We sell parts for BMX bicycles and want our own platform pedal, the wide flat kind that a rider stands on in flat shoes.
It is for street and park riding, where pedals get stood on, dropped, scraped and left in the rain.

1. Volume is 40,000 pedals a year, sold in pairs. Design the left one; the right should share as much of it as possible. This is a cheap product and sells on price.
2. It screws into a standard crank: 9/16 inch x 20, left-hand on this side, minor diameter 12.91 to 13.18 mm. The crank is 14 mm thick, with a flat face 20 mm across and a hole countersunk to at least 14.3 mm. It must seat on that face when tightened to 35 to 40 N m with a 6 mm hex key from behind.
3. The platform measures 100 to 135 mm both along the axle and front to back. Total thickness, with everything that grips, is at most 38 mm.
4. One face bites into a wet sole with points at least 3 mm high. Riders can replace worn points with a hex key.
5. The other face slides along concrete and steel ledges without scoring them, and still gives the foot some hold.
6. It meets the ISO 4210 pedal tests: 1,500 N on the middle without breaking, a 15 kg drop, and 100,000 turns at 100 rpm under 90 kg. A 90 kg rider standing on the outer end must not bend it.
7. It turns freely, with at most 0.2 mm of end play as delivered. A bike shop can take up later wear with ordinary tools.
8. It stays at least 1 mm clear of the crank.
9. It lives in rain, mud, grit and road salt. Exposed metal must show no red rust after 240 hours of salt spray.
10. One pedal weighs at most 300 g.
11. We have machining, presswork, plastics and assembly in house. Regular suppliers do forging, casting, extrusion, heat treatment, plating, rubber, bearings and fasteners.

## Design

## A foot on the end of a lever

The pedal is a cantilever from the crank face, so platform length sets the bending. Three cases matter:

- 1,500 N on the middle, once
- 900 N (90 kg) on the middle, 100,000 times
- 900 N on the outer end, now and then

I make the platform 113 mm along the axle and 122 mm front to back. With 1.5 mm of running gap, its middle is 58 mm from the crank face. At the permitted 135 mm it would be 69 mm out, and stress in the axle's neck would rise by about a fifth.

## Choices that settle the layout

| Question | Chosen | Alternative | Why the alternative loses |
|---|---|---|---|
| Body | Moulded glass-filled nylon | Aluminium with a plastic slide plate | Bare aluminium can score ledges; the plate adds a piece and its fixings |
| Bearing | Two opposed rows of loose balls, one cone adjustable | Plain bush with thrust faces | It fits easily, but radial wear cannot be taken up |
| | | Two cartridge bearings | A 12 x 21 mm bearing fits the thickness, but costs more and is replaced when worn, not adjusted |
| Grip points | Steel screws right through, into nuts | Set screws threaded into the nylon | A knock loads the plastic thread, and the worn end is the one the key must enter |

## Keeping the axle thick inside a thin body

Both cups are 19.5 mm across. At least 2.7 mm of nylon covers them, even under the sunk panels of the spine, and that leads to a body 28 mm thick.

The crank-end row has 19 balls of 2.381 mm, which leaves the spindle 12.26 mm thick at the race. The outer row's 3.175 mm balls would leave 10.6 mm there and raise the bending stress by half. Outside, where the moment is small, 13 of the larger balls fit.

The spindle bends under the rider and tilts the rows, by an estimated 0.5 to 0.7 degrees with 900 N on the middle. The races therefore have radii of 1.4 and 1.85 mm, 0.58 to 0.59 of the ball diameter. A close-fitting race would let the balls climb its edge. The price is higher contact pressure.

The cups face away from each other, so the two rows hold the body in both directions. From its middle position the body can move 0.07 mm each way before one of the rows stops it, 0.14 mm in all. A keyed washer stops the locknut from dragging the cone round as it is tightened.

## Where the spindle bends first

Under 1,500 N on the middle:

- **Neck, 12.7 mm:** 1,500 N x 59.3 mm / 201 mm³ = 442 MPa.
- **Shank, 11 mm:** the outer row carries 805 N, so 805 N x 74 mm / 131 mm³ = 455 MPa.

With 900 N at the outer pins, the neck sees 900 N x 102.8 mm / 201 mm³ = 460 MPa, and the shank 921 N x 74 mm / 131 mm³ = 520 MPa. The core, at 37 HRC, should yield at about 880 MPa. The shank is deliberately thinner than the hardened race, so that a blow bends tough steel first.

## Seating on the crank

The thread runs out into the 12.7 mm neck, which passes the smallest crank bore of 12.91 mm. A fillet of R2 running into R0.5 ends at 14.1 mm, inside the 14.3 mm countersink. The 18 mm collar can then seat flat. Thread and neck are 12.5 mm long, so nothing stands out behind the crank.

The left-hand thread tightens as the rider pedals. A ring in the end face marks the left spindle, and the right pedal needs only another spindle.

## Biting on one face, sliding on the other

Four M4 x 10 screws enter from the slick face. Each clamps 3.3 mm of nylon against a nut in a hexagonal pocket, and its tip stands 3.5 mm out of the grip face. The heads lie 17.5 mm below the slick face, far from any ledge.

Twelve moulded studs on the grip face's rails and four on its spine add hold. The slick face has eight nylon studs and no exposed steel at its surface.

## Making a thick body out of thin walls

Filled solid, the outline would weigh about 450 g (11,800 mm² x 28 mm x 1.36 g/cm³). Two windows remove most of the excess and leave a spine, two long rails and two end rails.

The rails would still sink and cool slowly if solid. Slots leave 4.75 mm plates on the long rails, tied by a 2.5 mm web. Pockets core out the end rails, with a rib between their skins on each side of the hubs. The mould needs two halves and four slides: two for the slots, two for the bore and end pockets. Faces are offset by 8.5 mm, so the body is a parallelogram seen along the axle.

## Materials and processes at 40,000 a year

| Piece | Material | Process | What it asks of the shape |
|---|---|---|---|
| Body | PA6-GF30 | Injection moulded, conditioned in warm water | Draft, cored walls, bore tapering from both ends |
| Spindle | 16MnCr5 | Cold forged, threads rolled, neck turned, keyway milled, race carburised, neck fillet shot-peened, race and seal land ground, black zinc (the model still has plain blackened steel) | Diameters falling both ways from the collar |
| Cups | 16MnCr5 | Drawn from strip, pierced, case hardened, race ground | Even wall |
| Cone | 16MnCr5 | Cold formed, tapped, case hardened, race ground | No undercut |
| Keyed washer | Spring steel | Stamped, tumbled, blackened | Tab about two thicknesses wide |
| Seal | NBR | Compression moulded | Parting away from the lip |
| Dust cap | TPE | Injection moulded | Ramped rings that strip from the tool |

Balls, M4 screws, M4 nuts and the thin M8 x 1 locknut are bought. The M4 screws and nuts lie open to the weather, so both get black zinc flake.

## Building it from the crank end out

1. Press both cups into the conditioned body.
2. Grease the inner cup, lay in its balls and push in the seal.
3. Pass the spindle through from the crank end.
4. Grease the outer cup, add its balls and screw on the cone.
5. Set the play, then fit washer and locknut.
6. Check that it turns freely, and push in the dust cap.
7. Fit the M4 nuts, and drive the screws with thread lock.

## Check against the brief

Several points hold up release: the proof of the neck fillet, the ball pressure and the end play (under the weak spots), the fit of the screws' coated thread and key (need 9), and the other sums and tests left open in the table.

| Need | Verdict |
|---|---|
| 1. Volume, shared parts, cheap | Processes suit the volume; only the spindle differs on the right; not costed, so the cost per pedal has to be worked out |
| 2. Crank fit | Sizes met: collar seats, 12.5 mm in a 14 mm crank, 6 mm socket; the neck is unproved at 40 N m |
| 3. Size | Met: 113 x 122 mm (100 to 135 allowed), 34.5 mm over pins and studs (at most 38) |
| 4. Grip | Height met, 3.5 mm; replaceable with a 3 mm key; wet grip to be tested |
| 5. Sliding | No steel at the face; sliding and hold to be tested |
| 6. Strength | Nominal bending stress in the spindle is below yield; stress in the nylon body not yet calculated; all ISO tests and the outer-end load to be tested |
| 7. End play | 0.14 mm as set, within 0.2 mm; not shown as delivered, since the nylon may dry first; cone and locknut adjust with sockets |
| 8. Crank clearance | Met at rest: 1.5 mm against 1 mm; an estimated 1.1 mm after play and tilt with 900 N on the outer end, from which tolerances must still be taken |
| 9. Corrosion | Screws and nuts ordered for 480 hours, as ordinary zinc on the screws would probably rust before 240; the spindle's coat must be specified for 240 too; screws and spindle to be tested, and the fit of the screws' coated thread and key to be checked; seal and cap to be tested against water and grit |
| 10. Mass | Met: 270 g of 300 g |

Weak spots, of which the neck fillet, the ball pressure and the end play stay open:

- At 1,500 N the ball pressure is an estimated 5.2 GPa against a usual limit of 4.2 GPa, so the races may be marked. Closer races on a stiffer spindle must bring it down; in these cups, larger balls would thin the spindle.
- With the rider on the outer end, the neck fillet peaks at an estimated 715 MPa from bending alone; the tightening load adds to it. Margins in the drop test are also small. A spindle that snaps throws the rider, so the neck fillet is shot-peened after hardening. It must still be proved at 40 N m of tightening, in the drop test, in 100,000 turns with 900 N on the middle, and with 900 N standing on the outer end. If the spindle fails any of these, it needs a stronger, tougher steel, which costs more.
- Long soaking or drying of the nylon may move the end play by about 0.1 mm. Drying in store could thus take it to 0.24 mm, so we need packing that holds the moisture in.
- A crank without the countersink would stop on the fillet.
- The mould halves shut at a shallow angle in the windows, where wear and flash will come first.
- The deep screw heads suit a hand-held key, not an automatic screw feeder.

design.py (build123d, millimetres) builds the pieces and their assembly, and ends with product, the parts list, where each made piece names the folder of its shop programs. Its other words: bodies: what moves as one, the first standing still; joins: how the copies of a body hold; joints: a tree, each at 0 in the pose drawn; order: each copy with the way it comes from, and how far; show: about six seconds of the product at work; stands: false if it is held, hung or bolted down; mounted: what a wall, door or bench holds; part_of: the larger machine; carries: the load of its use; yearly: how many are made in a year; spec: the ratings, loads, sizes and flows of such a product.

FILE: design.py
"""Left BMX platform pedal: a nylon body on a steel spindle, with cup-and-cone bearings."""
from math import cos, radians, sin, sqrt, tan

from build123d import *

# Frame of the body. Its origin is its middle; the grip face looks to -y, the grind face to +y.
LENGTH = 113
THICK = 28
BODY_Z = 14  # the body's crank end, above the spindle's end
HUB_X = 13.5  # half the flat at each end
SWEEP = 15  # the end rails sweep back by this angle
WIDE_X, NARROW_X = 61, 52.5  # each face is wide on one side: a parallelogram
CORNER_R = 11
BEVEL_W, BEVEL_H = 2, 1.2
DRAFT = 1
END_Z, FACE_Y = LENGTH / 2, THICK / 2
EDGE_Y = FACE_Y - BEVEL_H
SLOPE = tan(radians(SWEEP))
WALL_X, LEAN = (WIDE_X + NARROW_X) / 2, (WIDE_X - NARROW_X) / (2 * EDGE_Y)

# Windows, and the blind slots in the long rails
SPINE_X, END_RAIL = 10.5, 16.5
WINDOW_WIDE_X, LEDGE_X, WINDOW_NARROW_X, LEDGE_Y = 44.5, 39.5, 36.5, 9.5
FLARE_X, FLARE_TOP_Z, FLARE_BOTTOM_Z = 17, 27, -32
WINDOW_R = 5
SPINE_BEVEL_W, SPINE_BEVEL_Y = 2.6, 5  # the spine's bevels reach further down than the rails'
POST, SLOT_L, SLOT_R, SLOT_BEVEL = 13, 29.5, 2.5, 1
SLOT_H = 18.5  # leaves plates no thicker than the nylon moulds without sinks
SLOT_WEB, SLOT_FLOOR_L = 2.5, 28  # a web behind the slots ties each rail's two plates together
BADGE_L, BADGE_H, BADGE_DEPTH = 9, 16, 0.6  # the sunk oval in the left post
HUB_D, HUB_POCKET_X, POCKET_DEPTH = 25.5, 26.5, 27
CORNER_POCKET_X, CORNER_POCKET_Z, CORNER_LAND = 37.5, 33.5, 4.5
CORNER_FLOOR = Plane((CORNER_POCKET_X, 0, CORNER_POCKET_Z), z_dir=(-SLOPE, 0, 1))
POCKET_R, POCKET_FLOOR, SKIN, RIB_X, RIB_W = 2, 2.3, 4, 19, 2
POST_CORE_X, POST_CORE_W, POST_WALL = 46.5, 8.5, 3

# Spine: its scoop, panels and diamond studs
SCOOP_END, SCOOP_MID, SCOOP_X, SCOOP_MID_X, SCOOP_FLANK = 0.8, 1.4, 12.5, 10.5, 2
PANEL_W, PANEL_Z0, PANEL_Z1, PANEL_R, PANEL_SLANT, PANEL_TAPER = 10.4, 22, 50, 2, 28, 30
PANEL_DEPTH, PANEL_TILT = 2.3, 1  # the floor rises with the scoop, from this depth at the body's middle
PANEL_FLOOR = Plane.XZ.rotated((PANEL_TILT, 0, 0)).offset(FACE_Y - PANEL_DEPTH)
DIAMOND_W, DIAMOND_L, DIAMOND_H, DIAMOND_TAPER = 4.4, 5.2, 3.5, 4
DIAMONDS = [(-1.9, 25.6), (1.9, 31.4)]

# Studs of the upper half, as x, z and turn
RAIL_STUDS = [(-44.5, 13, 0), (-44.5, 34, 0), (50.5, 35.5, 45), (52.5, 15, 0)]
END_STUDS = [(-21.5, 46, 0), (21.5, 46, 0)]
STUD_W, STUD_H, STUD_R, STUD_TAPER, DIMPLE_D, DIMPLE_DEPTH = 4.6, 3, 1, 10, 2.4, 0.3

# Grip pins: ISO 4762 M4 screws in ISO 4032 M4 nuts
PIN_X, PIN_Z, PIN_PROUD, NUT_TURN = 32, 43.5, 3.5, 10
PIN_D, PIN_L, HEAD_D, HEAD_H, PIN_KEY, PIN_KEY_DEPTH, PIN_TIP, NUT_AF, NUT_H = 4, 10, 7, 4, 3, 2.2, 0.45, 7, 3.2
PIN_HOLE, COUNTERBORE_D, NUT_PLAY = 4.5, 7.6, 0.2
HEAD_Y = -FACE_Y - PIN_PROUD + PIN_L

# Bearings. The races are curved wider than their balls, which so stay in them as the spindle bends
CONTACT, RACE_ARC, LAND_LEAD = 30, 70, 0.8  # each cone's race spans RACE_ARC degrees, then slopes up to its land
BALL_PLAY = 0.02  # at each race: 0.14 of end play in all, which leaves the nylon room to swell
CUP_D, CUP_H, CUP_WALL, CUP_GRIP = 19.5, 6.5, 1.15, 0.15
MOUTH_D, CUP_LEAD, BORE_W, BORE_H, BORE_DRAFT = 19.7, 0.5, 15, 13.6, 0.5
FLUTE_D, FLUTE_X, FLUTE_Y = 3.6, 3.8, 5.6


class Row:
    """A row of loose balls. Its cup is seated at seat_z above the spindle's end, and opens up (way 1) or down (-1)."""

    def __init__(self, ball_d, balls, race_r, cup_hole, land_d, seat_z, way):
        self.ball_d, self.balls, self.race_r = ball_d, balls, race_r
        self.cup_hole, self.land_d, self.seat_z = cup_hole, land_d, seat_z
        shift = race_r - ball_d / 2 - BALL_PLAY  # from a race's centre to the ball's, along the line of contact
        shift_x, shift_z = shift * cos(radians(CONTACT)), shift * sin(radians(CONTACT))
        self.corner_r = CUP_WALL + race_r  # outside the cup
        self.ball_x, self.ball_z = CUP_D / 2 - self.corner_r + shift_x, seat_z + way * (self.corner_r - shift_z)
        self.race_x, self.race_z = self.ball_x + shift_x, self.ball_z - way * shift_z  # centre of the cone's race
        self.waist_x = self.race_x - race_r
        self.end_x, self.race_h = self.race_x - race_r * cos(radians(RACE_ARC)), race_r * sin(radians(RACE_ARC))


INNER = Row(ball_d=2.381, balls=19, race_r=1.4, cup_hole=13.4, land_d=15, seat_z=25, way=-1)  # small balls leave the spindle thick
OUTER = Row(ball_d=3.175, balls=13, race_r=1.85, cup_hole=10, land_d=14, seat_z=109, way=1)

# Spindle. Crank thread 9/16-20 UN 2A, left hand; it runs out in a neck that clears the crank's 2B minor diameter of 12.91.
CRANK_D, CRANK_PITCH, CRANK_L, NECK_D, NECK_RAMP = 14.29, 1.27, 10.5, 12.7, 0.8
NECK_R, NECK_ARC, SHOULDER_R = 2, 30, 0.5  # a fillet of two radii eases the stress and stays within the crank's countersink
SHOULDER_Z, COLLAR_D, COLLAR_H, COLLAR_EDGE, COLLAR_R = 12.5, 18, 2.5, 0.5, 0.8
KEY_AF, KEY_DEPTH, KEY_SINK_D = 6.08, 8, 7.4  # socket as in ISO 4762, for a 6 mm hex key (ISO 2936)
MARK_D, MARK_W, MARK_DEPTH = 10, 1, 0.3  # a ring in the end face tells the left spindle from the right
SPINDLE_L, SHANK_END_D, SHANK_END_Z = 124.5, 9, 104
SHANK_D, SHANK_Z = 11, 38  # thinner than the hard race, so that a blow bends the tough shank first
TIP_D, TIP_PITCH, TIP_L, TIP_NECK_D = 8, 1, 17, 7.27  # M8 x 1, 6g
KEYWAY_W, KEYWAY_DEPTH, KEYWAY_L, KEYWAY_CUTTER = 2.5, 1.4, 8, 20

# Cone, keyed washer and ISO 4035 M8 x 1 locknut
CONE_H, CONE_NOSE, CONE_AF, CONE_HEX_H = 7.5, 1, 12, 3.5
WASHER_D, WASHER_HOLE, WASHER_T, TAB_W, TAB_X, TAB_R, TAB_ROOT_R = 14, 8.4, 1, 2.1, 2.85, 0.5, 0.3
LOCKNUT_AF, LOCKNUT_H = 13, 4
CONE_Z = OUTER.race_z - CONE_NOSE
WASHER_Z = CONE_Z + CONE_H

# Seal and dust cap
SEAL_H, SEAL_BAND, SEAL_WEB, SEAL_LEAD, SEAL_SQUEEZE, LIP_SQUEEZE, LIP_FLAT = 2.5, 1.1, 0.8, 0.4, 0.2, 0.25, 0.5
SEAL_Z = INNER.seat_z - CUP_H - SEAL_H
CAP_H, CAP_WALL, CAP_RIM_D, CAP_PLAY, CAP_GRIP = 9, 1.5, 20.6, 0.1, 0.36
CAP_RINGS, RING_RAMP, RING_FLAT, RING_H = 2, 0.8, 1.4, 0.3
CAP_INSIDE_D = MOUTH_D + CAP_GRIP - 2 * CAP_WALL
PRY_W, PRY_DEPTH = 4, 2.5  # a notch in the hub lets a blade under the cap's rim

MID_Z = BODY_Z + END_Z
BASE = (Align.CENTER, Align.CENTER, Align.MIN)


def level(y):
    """The plane parallel to the faces at y; it looks the way the grip face does."""
    return Plane.XZ.offset(-y)


def side_wall(side, out=0):
    """The slanting outer wall of the right (1) or left (-1) rail, or a plane so far outside it."""
    return Plane((side * (WALL_X + out), 0, 0), x_dir=(0, 0, 1), z_dir=(side, side * LEAN, 0))


def rail_z(x, inside=0):
    """Height of the end rail's outer edge at x, or of a line so far inside it."""
    return END_Z - (abs(x) - HUB_X) * SLOPE - inside


def section(y, corners, grow=0):
    """An outline of (x, z, radius) corners at y, grown all round."""
    with BuildSketch(level(y)) as outline:
        Polygon(*[corner[:2] for corner in corners], align=None)
        for x, z, radius in corners:
            if radius:
                fillet(outline.vertices().sort_by_distance((x, z, 0))[0], radius)
        if grow:
            offset(amount=grow, kind=Kind.INTERSECTION)
    return outline.sketch


def frame_corners(left, right):
    upper = [(right, rail_z(right), CORNER_R), (HUB_X, END_Z, 0), (-HUB_X, END_Z, 0), (-left, rail_z(left), CORNER_R)]
    return upper + [(x, -z, r) for x, z, r in reversed(upper)]


def window_corners(outer, inward=0):
    """Outline of the right window, out to x = outer; its side along the spine is moved inward."""
    spine, flare = SPINE_X - inward, FLARE_X - inward
    outer_z, flare_z = rail_z(outer, END_RAIL), rail_z(flare, END_RAIL)
    points = [(outer, outer_z), (flare, flare_z), (spine, FLARE_TOP_Z), (spine, FLARE_BOTTOM_Z), (flare, -flare_z), (outer, -outer_z)]
    return [(x, z, WINDOW_R) for x, z in points]


def both_ways(tool):
    """A feature, and the same half a turn about the spindle."""
    return [tool, tool.rotate(Axis.Z, 180)]


def window():
    """The right window: it narrows from the grip face down to a ledge, and is bevelled on both faces."""
    wide, ledge, narrow = (window_corners(x) for x in (WINDOW_WIDE_X, LEDGE_X, WINDOW_NARROW_X))
    lean = tan(radians(DRAFT))
    with BuildPart() as tool:
        loft([section(-FACE_Y, wide, EDGE_Y * lean + BEVEL_W), section(-EDGE_Y, wide, EDGE_Y * lean), section(LEDGE_Y, wide, -LEDGE_Y * lean)], ruled=True)
        loft([section(LEDGE_Y, ledge, -LEDGE_Y * lean), section(EDGE_Y, narrow, -EDGE_Y * lean), section(FACE_Y, narrow, BEVEL_W - EDGE_Y * lean)], ruled=True)
    return tool.part


def spine_bevel(side):
    """The spine's bevel in the right window, on the grip face (-1) or the grind face (1)."""
    lean = FACE_Y * tan(radians(DRAFT))
    with BuildPart() as tool:
        loft([section(side * SPINE_BEVEL_Y, window_corners(WINDOW_NARROW_X), -2 * lean),
              section(side * FACE_Y, window_corners(WINDOW_NARROW_X, SPINE_BEVEL_W + lean), -lean)], ruled=True)
    return tool.part


def slots():
    """The two blind slots in the right rail, with bevelled mouths in its slanting wall."""
    floor = Plane((WINDOW_WIDE_X + SLOT_WEB, 0, 0), x_dir=(0, 0, 1), z_dir=(1, 0, 0))
    lean = (WIDE_X - WINDOW_WIDE_X) * tan(radians(DRAFT))
    with BuildPart() as tool:
        for plane, length, grow in ((floor, SLOT_FLOOR_L, -lean), (side_wall(1, -SLOT_BEVEL), SLOT_L, 0), (side_wall(1, SLOT_BEVEL), SLOT_L, 2 * SLOT_BEVEL)):
            with BuildSketch(plane), Locations(((POST + length) / 2, 0)):
                RectangleRounded(length + 2 * grow, SLOT_H / plane.z_dir.X + 2 * grow, SLOT_R + grow)
        loft(ruled=True)
        mirror(about=Plane.XY)
    return tool.part


def post_core():
    """A pocket that cores out the left post from the grind face"""
    with BuildPart() as tool:
        with BuildSketch(level(FACE_Y)), Locations((-POST_CORE_X, 0)):
            RectangleRounded(WIDE_X - POST_CORE_X, POST_CORE_W, POCKET_R, align=(Align.MAX, Align.CENTER))
        extrude(amount=THICK - SKIN, taper=DRAFT)
        split(bisect_by=side_wall(-1, -POST_WALL), keep=Keep.BOTTOM)
    return tool.part


def pockets():
    """Pockets that core out the right end rails on each side of the pins"""
    y = FACE_Y - SKIN
    with BuildPart() as tool:
        with BuildSketch(Plane.XY.offset(END_Z)) as corner:
            Polygon((CORNER_POCKET_X, -y), (WIDE_X - CORNER_LAND, -y), (NARROW_X - CORNER_LAND, y), (CORNER_POCKET_X, y), align=None)
            fillet(corner.vertices(), POCKET_R)
        extrude(amount=-POCKET_DEPTH, taper=DRAFT)
        split(bisect_by=CORNER_FLOOR)
        with BuildSketch(Plane.XY.offset(END_Z)) as beside_hub:
            Rectangle(HUB_POCKET_X, 2 * y, align=(Align.MIN, Align.CENTER))
            Circle(HUB_D / 2, mode=Mode.SUBTRACT)
            with Locations((RIB_X, 0)):  # a rib props the two skins
                Rectangle(RIB_W, THICK, mode=Mode.SUBTRACT)
            fillet(beside_hub.vertices(), POCKET_R / 2)
        extrude(amount=-POCKET_DEPTH, taper=DRAFT / 2)
        mirror(about=Plane.XY)
        extrude(section(0, window_corners(WINDOW_WIDE_X), POCKET_FLOOR), FACE_Y, both=True, mode=Mode.SUBTRACT)
    return tool.part


def bore():
    """The stepped bore: a seat with a shoulder all round for each cup, mouths for seal and cap, and the cap's rebate"""
    mouth, seat, rebate = MOUTH_D / 2, (CUP_D - CUP_GRIP) / 2, CAP_RIM_D / 2 + CAP_PLAY
    low, high = INNER.seat_z - MID_Z, OUTER.seat_z - MID_Z
    with BuildPart() as tool:
        with BuildSketch(Plane.XZ) as half:
            Polygon((0, -END_Z), (mouth, -END_Z), (mouth, low - CUP_H - CUP_LEAD), (seat, low - CUP_H), (seat, low), (TIP_D / 2, low),
                    (TIP_D / 2, high), (seat, high), (seat, high + CUP_H), (mouth, high + CUP_H + CUP_LEAD),
                    (mouth, END_Z - CAP_WALL), (rebate, END_Z - CAP_WALL), (rebate, END_Z), (0, END_Z), align=None)
            for row, z in ((INNER, low), (OUTER, high)):
                fillet(half.vertices().sort_by_distance((seat, z, 0))[0], row.corner_r)
        revolve(axis=Axis.Z)
        # Between the cups it tapers from both ends, and four shallow flutes core out the spine's corners
        with BuildSketch(Plane.XY.offset((low + high) / 2)):
            SlotOverall(BORE_W, BORE_H)
            with GridLocations(2 * FLUTE_X, 2 * FLUTE_Y, 2, 2):
                Circle(FLUTE_D / 2)
        extrude(amount=(high - low + CUP_H) / 2, both=True, taper=-BORE_DRAFT)
        with BuildSketch(Plane.XY.offset(END_Z)):
            Rectangle(HUB_X, PRY_W, align=(Align.MIN, Align.CENTER))
        extrude(amount=-PRY_DEPTH, taper=DRAFT)
    return tool.part


def scoop():
    """The spine lies a little under the rails of the grip face; the grind face has the same"""
    with BuildPart() as tool:
        for z, x, depth in ((-END_Z, SCOOP_X, SCOOP_END), (0, SCOOP_MID_X, SCOOP_MID), (END_Z, SCOOP_X, SCOOP_END)):
            floor, top = depth - FACE_Y, depth - FACE_Y - 2 * SCOOP_END
            with BuildSketch(Plane.XY.offset(z)):
                Polygon((x, floor), (-x, floor), (-x - 2 * SCOOP_FLANK, top), (x + 2 * SCOOP_FLANK, top), align=None)
        loft()
    return tool.part


def panels():
    """The two sunk panels in the spine."""
    x, slant = PANEL_W / 2, tan(radians(PANEL_SLANT))
    with BuildPart() as tool:
        with BuildSketch(PANEL_FLOOR) as panel:
            Polygon((x, PANEL_Z1), (-x, PANEL_Z1), (-x, PANEL_Z0 - x * slant), (x, PANEL_Z0 + x * slant), align=None)
            fillet(panel.vertices(), PANEL_R)
        extrude(amount=PANEL_DEPTH, dir=PANEL_FLOOR.z_dir, taper=-PANEL_TAPER)
        mirror(about=Plane.XY)
    return tool.part


def diamonds():
    """Two diamond studs stand in each panel."""
    x, z, slant = DIAMOND_W / 2, DIAMOND_L / 2, tan(radians(PANEL_SLANT))
    with BuildPart() as studs:
        for at in DIAMONDS:
            with BuildSketch(PANEL_FLOOR), Locations(at):
                Polygon((x, z + x * slant), (-x, z - x * slant), (-x, -z - x * slant), (x, x * slant - z), align=None)
            extrude(amount=DIAMOND_H, dir=PANEL_FLOOR.z_dir, taper=DIAMOND_TAPER)
        mirror(about=Plane.XY)
    return studs.part


def pin_places(y):
    """Where the four pins cross y."""
    return [level(y).location * Location((i * PIN_X, k * PIN_Z, 0), -i * k * NUT_TURN) for k in (1, -1) for i in (-1, 1)]


def stud_places(studs):
    """Where these studs and their mirror images stand on the grip face."""
    return [level(-FACE_Y).location * Location((x, side * z, 0), turn) for x, z, turn in studs for side in (1, -1)]


def make_body():
    front, back = frame_corners(NARROW_X, WIDE_X), frame_corners(WIDE_X, NARROW_X)
    cutters = [tool for half in (window(), spine_bevel(-1), spine_bevel(1), slots(), pockets(), scoop()) for tool in both_ways(half)]
    cutters += [bore(), post_core(), panels()]
    with BuildPart() as body:
        loft([section(-FACE_Y, front, -BEVEL_W), section(-EDGE_Y, front), section(EDGE_Y, back), section(FACE_Y, back, -BEVEL_W)], ruled=True)
        add(cutters, mode=Mode.SUBTRACT)
        add(diamonds())
        # The left post has a sunk oval; the right one is cored out from its outer wall
        with BuildSketch(side_wall(-1)):
            SlotOverall(BADGE_H, BADGE_L, rotation=90)
        extrude(amount=-BADGE_DEPTH, taper=45, mode=Mode.SUBTRACT)
        with BuildSketch(Plane.YZ.offset(POST_CORE_X)):
            RectangleRounded(SLOT_H, POST_CORE_W, POCKET_R)
        extrude(amount=WIDE_X - POST_CORE_X, taper=-DRAFT, mode=Mode.SUBTRACT)
        # Twelve dimpled studs on the grip face; the grind face has the eight of the long rails
        studs = stud_places(RAIL_STUDS + END_STUDS) + [Rot(0, 0, 180) * place for place in stud_places(RAIL_STUDS)]
        with BuildSketch(*studs):
            RectangleRounded(STUD_W, STUD_W, STUD_R)
        extrude(amount=STUD_H, taper=STUD_TAPER)
        with BuildSketch(*[stud * Pos(0, 0, STUD_H) for stud in studs]):
            Circle(DIMPLE_D / 2)
        extrude(amount=-DIMPLE_DEPTH, taper=STUD_TAPER, mode=Mode.SUBTRACT)
        # Pockets for the nuts, holes for the pins, and counterbores from the grind face
        with BuildSketch(*pin_places(NUT_H - FACE_Y)):
            RegularPolygon((NUT_AF + NUT_PLAY) / 2, 6, major_radius=False)
        extrude(amount=NUT_H, taper=-DRAFT, mode=Mode.SUBTRACT)
        with Locations(*pin_places(0)):
            Cylinder(PIN_HOLE / 2, THICK, mode=Mode.SUBTRACT)
        with BuildSketch(*pin_places(HEAD_Y)):
            Circle(COUNTERBORE_D / 2)
        extrude(amount=HEAD_Y - FACE_Y, taper=-DRAFT, mode=Mode.SUBTRACT)
    return body.part


def mark():
    """Outline of the ring in the spindle's end face."""
    return [((MARK_D - MARK_W) / 2, 0), (MARK_D / 2, MARK_DEPTH), ((MARK_D + MARK_W) / 2, 0)]


def neck_fillet():
    """Where the fillet leaves the neck, where its two arcs meet, and where it reaches the shoulder."""
    x, z = cos(radians(NECK_ARC)), sin(radians(NECK_ARC))
    start = (NECK_D / 2, SHOULDER_Z - SHOULDER_R - (NECK_R - SHOULDER_R) * z)
    blend = (start[0] + NECK_R * (1 - x), start[1] + NECK_R * z)
    return start, blend, (blend[0] + SHOULDER_R * x, SHOULDER_Z)


def make_spindle():
    crank, neck, collar, land, tip = CRANK_D / 2, NECK_D / 2, COLLAR_D / 2, INNER.land_d / 2, TIP_D / 2
    collar_top, tip_z, lead, sink = SHOULDER_Z + COLLAR_H, SPINDLE_L - TIP_L, 0.7 * CRANK_PITCH, KEY_SINK_D / 2
    waist, race_end = (INNER.waist_x, INNER.race_z), (INNER.end_x, INNER.race_z - INNER.race_h)
    start, blend, end = neck_fillet()
    with BuildPart() as spindle:
        with BuildSketch(Plane.XZ) as half:
            with BuildLine():
                Polyline(waist, (INNER.waist_x, INNER.seat_z), (SHANK_D / 2, SHANK_Z), (SHANK_END_D / 2, SHANK_END_Z), (TIP_NECK_D / 2, tip_z), (tip, tip_z),
                         (tip, SPINDLE_L - 0.7 * TIP_PITCH), (tip - 0.7 * TIP_PITCH, SPINDLE_L), (0, SPINDLE_L), (0, sink), (sink, 0), *mark(),
                         (crank - lead, 0), (crank, lead), (crank, CRANK_L - NECK_RAMP), (neck, CRANK_L), start)
                RadiusArc(start, blend, NECK_R)
                RadiusArc(blend, end, SHOULDER_R)
                Polyline(end, (collar - COLLAR_EDGE, SHOULDER_Z), (collar, SHOULDER_Z + COLLAR_EDGE), (collar, collar_top),
                         (land, collar_top), (land, race_end[1] - LAND_LEAD), race_end)
                RadiusArc(race_end, waist, INNER.race_r)
            make_face()
            fillet(half.vertices().sort_by_distance((land, collar_top, 0))[0], COLLAR_R)
        revolve(axis=Axis.Z)
        with BuildSketch():
            RegularPolygon(KEY_AF / 2, 6, major_radius=False)
        extrude(amount=KEY_DEPTH, mode=Mode.SUBTRACT)
        with BuildSketch(Plane.XZ), Locations((tip - KEYWAY_DEPTH + KEYWAY_CUTTER / 2, SPINDLE_L)):
            SlotCenterToCenter(2 * KEYWAY_L, KEYWAY_CUTTER, rotation=90)
        extrude(amount=KEYWAY_W / 2, both=True, mode=Mode.SUBTRACT)
    return spindle.part


def make_cup(row=OUTER):
    with BuildPart() as cup:
        Cylinder(CUP_D / 2, CUP_H, align=BASE)
        fillet(cup.edges().sort_by(Axis.Z)[0], row.corner_r)
        offset(amount=-CUP_WALL, openings=cup.faces().sort_by(Axis.Z)[-1])
        Hole(row.cup_hole / 2)
    return cup.part

def make_inner_cup():
    return make_cup(INNER)

def make_cone():
    land, hex_z = OUTER.land_d / 2, CONE_H - CONE_HEX_H
    waist, race_end = (OUTER.waist_x, CONE_NOSE), (OUTER.end_x, CONE_NOSE + OUTER.race_h)
    with BuildPart() as cone:
        with BuildSketch(Plane.XZ):
            with BuildLine():
                Polyline(waist, (OUTER.waist_x, 0), (0, 0), (0, hex_z), (land, hex_z), (land, race_end[1] + LAND_LEAD), race_end)
                RadiusArc(waist, race_end, OUTER.race_r)
            make_face()
        revolve(axis=Axis.Z)
        with BuildSketch(Plane.XY.offset(hex_z)):
            RegularPolygon(CONE_AF / 2, 6, major_radius=False)
        extrude(amount=CONE_HEX_H)
        Hole(TIP_D / 2)
    return cone.part


def make_keyed_washer():
    with BuildPart() as washer:
        Cylinder(WASHER_D / 2, WASHER_T, align=BASE)
        with BuildSketch() as hole:
            Circle(WASHER_HOLE / 2)
            with Locations((TAB_X, 0)):
                Rectangle(WASHER_D, TAB_W, align=(Align.MIN, Align.CENTER), mode=Mode.SUBTRACT)
            fillet(hole.vertices().group_by(Axis.X)[-1], TAB_ROOT_R)
            fillet(hole.vertices().filter_by(lambda corner: abs(corner.X - TAB_X) < 0.01), TAB_R)
        extrude(amount=WASHER_T, mode=Mode.SUBTRACT)
    return washer.part


def make_seal():
    """As moulded: the band is squeezed by the bore, and the lip by the spindle's land."""
    outside, lip = MOUTH_D / 2 + SEAL_SQUEEZE, INNER.land_d / 2 - LIP_SQUEEZE
    band = outside - SEAL_BAND
    with BuildPart() as seal:
        with BuildSketch(Plane.XZ):
            Polygon((outside, 0), (outside, SEAL_H - SEAL_LEAD), (outside - SEAL_LEAD, SEAL_H), (band - LIP_FLAT, SEAL_H), (lip, LIP_FLAT), (lip, 0),
                    (lip + SEAL_WEB, 0), (band - SEAL_LEAD / 2, SEAL_H - SEAL_WEB), (band, SEAL_H - SEAL_WEB), (band, 0), align=None)
        revolve(axis=Axis.Z)
    return seal.part


def make_dust_cap():
    """Its outer face lies at z = 0. As moulded: the bore squeezes the skirt's two rings; it is pushed in until the rim seats."""
    crest, rim, inside = (MOUTH_D + CAP_GRIP) / 2, CAP_RIM_D / 2, CAP_INSIDE_D / 2
    lean, pitch = (CAP_H - CAP_WALL) * tan(radians(DRAFT)), 2 * RING_RAMP + RING_FLAT
    rings = [(x, k * pitch + z - CAP_H) for k in range(CAP_RINGS) for x, z in ((crest - RING_H, 0), (crest, RING_RAMP), (crest, RING_RAMP + RING_FLAT))]
    with BuildPart() as cap:
        with BuildSketch(Plane.XZ) as half:
            Polygon((0, 0), (0, -CAP_WALL), (inside - lean, -CAP_WALL), (inside, -CAP_H), *rings, (crest - RING_H, CAP_RINGS * pitch - CAP_H),
                    (crest - RING_H, -CAP_WALL), (rim, -CAP_WALL), (rim, 0), align=None)
            fillet(half.vertices().sort_by_distance((inside, -CAP_WALL, 0))[0], CAP_WALL / 4)
        revolve(axis=Axis.Z)
    return cap.part


def make_ball(row):
    with BuildPart() as ball:
        Sphere(row.ball_d / 2)
    return ball.part


def make_pin():
    with BuildPart() as pin:
        Cylinder(HEAD_D / 2, HEAD_H, align=BASE)
        with BuildSketch():
            Circle(PIN_D / 2)
        extrude(amount=-PIN_L)
        chamfer(pin.edges().sort_by(Axis.Z)[0], PIN_TIP)
        with BuildSketch(Plane.XY.offset(HEAD_H)):
            RegularPolygon(PIN_KEY / 2, 6, major_radius=False)
        extrude(amount=-PIN_KEY_DEPTH, mode=Mode.SUBTRACT)
    return pin.part


def make_nut(thread, flats, height):
    corner = flats / sqrt(3)
    with BuildPart() as nut:
        Cylinder(corner, height, align=BASE)
        chamfer(nut.edges().filter_by(GeomType.CIRCLE), 0.75 * (corner - flats / 2))
        with BuildSketch():
            RegularPolygon(corner, 6)
        extrude(amount=height, mode=Mode.INTERSECT)
        Hole(thread / 2)
    return nut.part


if __name__ == "__main__":
    inner_ball, ball, pin, nut = make_ball(INNER), make_ball(OUTER), make_pin(), make_nut(PIN_D, NUT_AF, NUT_H)
    middle = Pos(0, 0, MID_Z)
    assembly = Compound(children=[
        Pos(0, 0, 0) * make_spindle(),  # Spindle-1
        middle * make_body(),  # Body-1
        Location((0, 0, INNER.seat_z), (180, 0, 0)) * make_inner_cup(),  # Inner cup-1
        Pos(0, 0, OUTER.seat_z) * make_cup(),  # Cup-1
        *[Pos(0, 0, INNER.ball_z) * place * inner_ball for place in PolarLocations(INNER.ball_x, INNER.balls)],  # Inner ball
        *[Pos(0, 0, OUTER.ball_z) * place * ball for place in PolarLocations(OUTER.ball_x, OUTER.balls)],  # Ball
        Pos(0, 0, SEAL_Z) * make_seal(),  # Seal-1
        Pos(0, 0, CONE_Z) * make_cone(),  # Cone-1
        Pos(0, 0, WASHER_Z) * make_keyed_washer(),  # Keyed washer-1
        Pos(0, 0, WASHER_Z + WASHER_T) * make_nut(TIP_D, LOCKNUT_AF, LOCKNUT_H),  # Locknut-1
        Pos(0, 0, BODY_Z + LENGTH) * make_dust_cap(),  # Dust cap-1
        *[middle * place * nut for place in pin_places(NUT_H - FACE_Y)],  # Pin nut
        *[middle * place * Rot(180, 0, 0) * pin for place in pin_places(HEAD_Y)],  # Pin
    ])

inner_balls, outer_balls = ([f"{name}-{k + 1}" for k in range(row.balls)] for name, row in (("Inner ball", INNER), ("Ball", OUTER)))
pins, pin_nuts = ([f"{name}-{k}" for k in (1, 2, 3, 4)] for name in ("Pin", "Pin nut"))
UP, DOWN = [0, 0, 1], [0, 0, -1]

product = {
    "name": "BMX platform pedal, left",
    "yearly": 40000,
    "pieces": {
        "Body": {"folder": "body", "material": "PA6-GF30", "finish": "#3c3d3d plastic"},
        "Spindle": {"folder": "spindle", "material": "case-hardening steel 16MnCr5", "finish": "blackened steel", "threads": [
            {"male": True, "d": CRANK_D, "pitch": CRANK_PITCH, "left": True, "from": [0, 0, 0], "to": [0, 0, CRANK_L]},
            {"male": True, "d": TIP_D, "pitch": TIP_PITCH, "from": [0, 0, SPINDLE_L], "to": [0, 0, SPINDLE_L - TIP_L]}]},
        "Cup": {"folder": "cup", "material": "case-hardening steel 16MnCr5", "finish": "steel"},
        "Inner cup": {"folder": "inner_cup", "material": "case-hardening steel 16MnCr5", "finish": "steel"},
        "Cone": {"folder": "cone", "material": "case-hardening steel 16MnCr5", "finish": "steel", "threads": [
            {"male": False, "d": TIP_D, "pitch": TIP_PITCH, "from": [0, 0, 0], "to": [0, 0, CONE_H]}]},
        "Keyed washer": {"folder": "keyed_washer", "material": "spring steel", "finish": "blackened steel"},
        "Seal": {"folder": "seal", "material": "rubber NBR", "finish": "black rubber"},
        "Dust cap": {"folder": "dust_cap", "material": "TPE", "finish": "black plastic"},
        "Ball": {"bought": f"BALL {OUTER.ball_d}"},
        "Inner ball": {"bought": f"BALL {INNER.ball_d}"},
        "Locknut": {"bought": f"ISO4035 M{TIP_D}x{TIP_PITCH}", "finish": "zinc steel"},
        "Pin": {"bought": f"ISO4762 M{PIN_D}x{PIN_L}", "finish": "black zinc flake"},  # class 8.8; ISO 10683, 480 h in salt spray
        "Pin nut": {"bought": f"ISO4032 M{PIN_D}", "finish": "black zinc flake"},  # ISO 10683, 480 h in salt spray; tapped 6G for the coat
    },
    "bodies": {
        "spindle": ["Spindle-1", "Cone-1", "Keyed washer-1", "Locknut-1"],  # the cone is set on its thread, then jammed by the locknut
        "platform": ["Body-1", "Inner cup-1", "Cup-1", "Seal-1", "Dust cap-1", *inner_balls, *outer_balls, *pins, *pin_nuts],
    },
    # Each cup is also shut in between its shoulder and the balls, and the seal between the cup and the collar.
    "joins": [["Inner cup-1", "Body-1", "press"], ["Cup-1", "Body-1", "press"], ["Seal-1", "Body-1", "press"], ["Dust cap-1", "Body-1", "press"],
              *[[pin, nut, "glue"] for pin, nut in zip(pins, pin_nuts)]],  # thread-locking compound
    "joints": [{"name": "spin", "type": "hinge", "on": "spindle", "moves": "platform", "at": [0, 0, MID_Z], "axis": UP}],
    "order": [
        {"put": ["Body-1"]},
        {"put": ["Inner cup-1"], "from": DOWN, "travel": 15},
        {"put": ["Cup-1"], "from": UP, "travel": 25},
        *[{"put": [ball], "from": DOWN, "travel": 15} for ball in inner_balls],  # grease holds them until the spindle is in; it is not drawn
        {"put": ["Seal-1"], "from": DOWN, "travel": 10},
        {"put": ["Spindle-1"], "from": DOWN, "travel": SPINDLE_L},
        *[{"put": [ball], "from": UP, "travel": 25} for ball in outer_balls],
        {"put": ["Cone-1"], "from": UP, "travel": 25},  # backed off by the end play, and by the thread's play that the locknut takes up
        {"put": ["Keyed washer-1"], "from": UP, "travel": 15},
        {"put": ["Locknut-1"], "from": UP, "travel": 15},
        {"put": ["Dust cap-1"], "from": UP, "travel": 15},
        {"put": pin_nuts, "from": [0, -1, 0], "travel": 15},
        {"put": pins, "from": [0, 1, 0], "travel": 35},
    ],
    "show": [{"move": {"spin": 720}, "seconds": 4, "steady": True}, {"move": {"spin": 360}, "seconds": 2}],
    "stands": False,
    "mounted": ["Spindle-1"],
    "part_of": "bicycle",
    "carries": [{"on": ["Body-1"], "newtons": 900, "way": [0, 1, 0], "at": [0, -FACE_Y, MID_Z]}],  # a 90 kg rider on one foot
    "spec": {
        "size": [2 * WIDE_X, THICK + PIN_PROUD + STUD_H, BODY_Z + LENGTH],
        "grams": 270,
        "mates": [["Spindle-1", "9/16-20"]],
        "loads": [{"on": "Body-1", "newtons": 1500, "way": [0, 1, 0], "at": [0, -FACE_Y, MID_Z]},  # static test of ISO 4210
                  {"on": "Body-1", "newtons": 900, "way": [0, 1, 0], "at": [0, -FACE_Y, MID_Z + PIN_Z]}],  # the rider on the outer end
    },
}
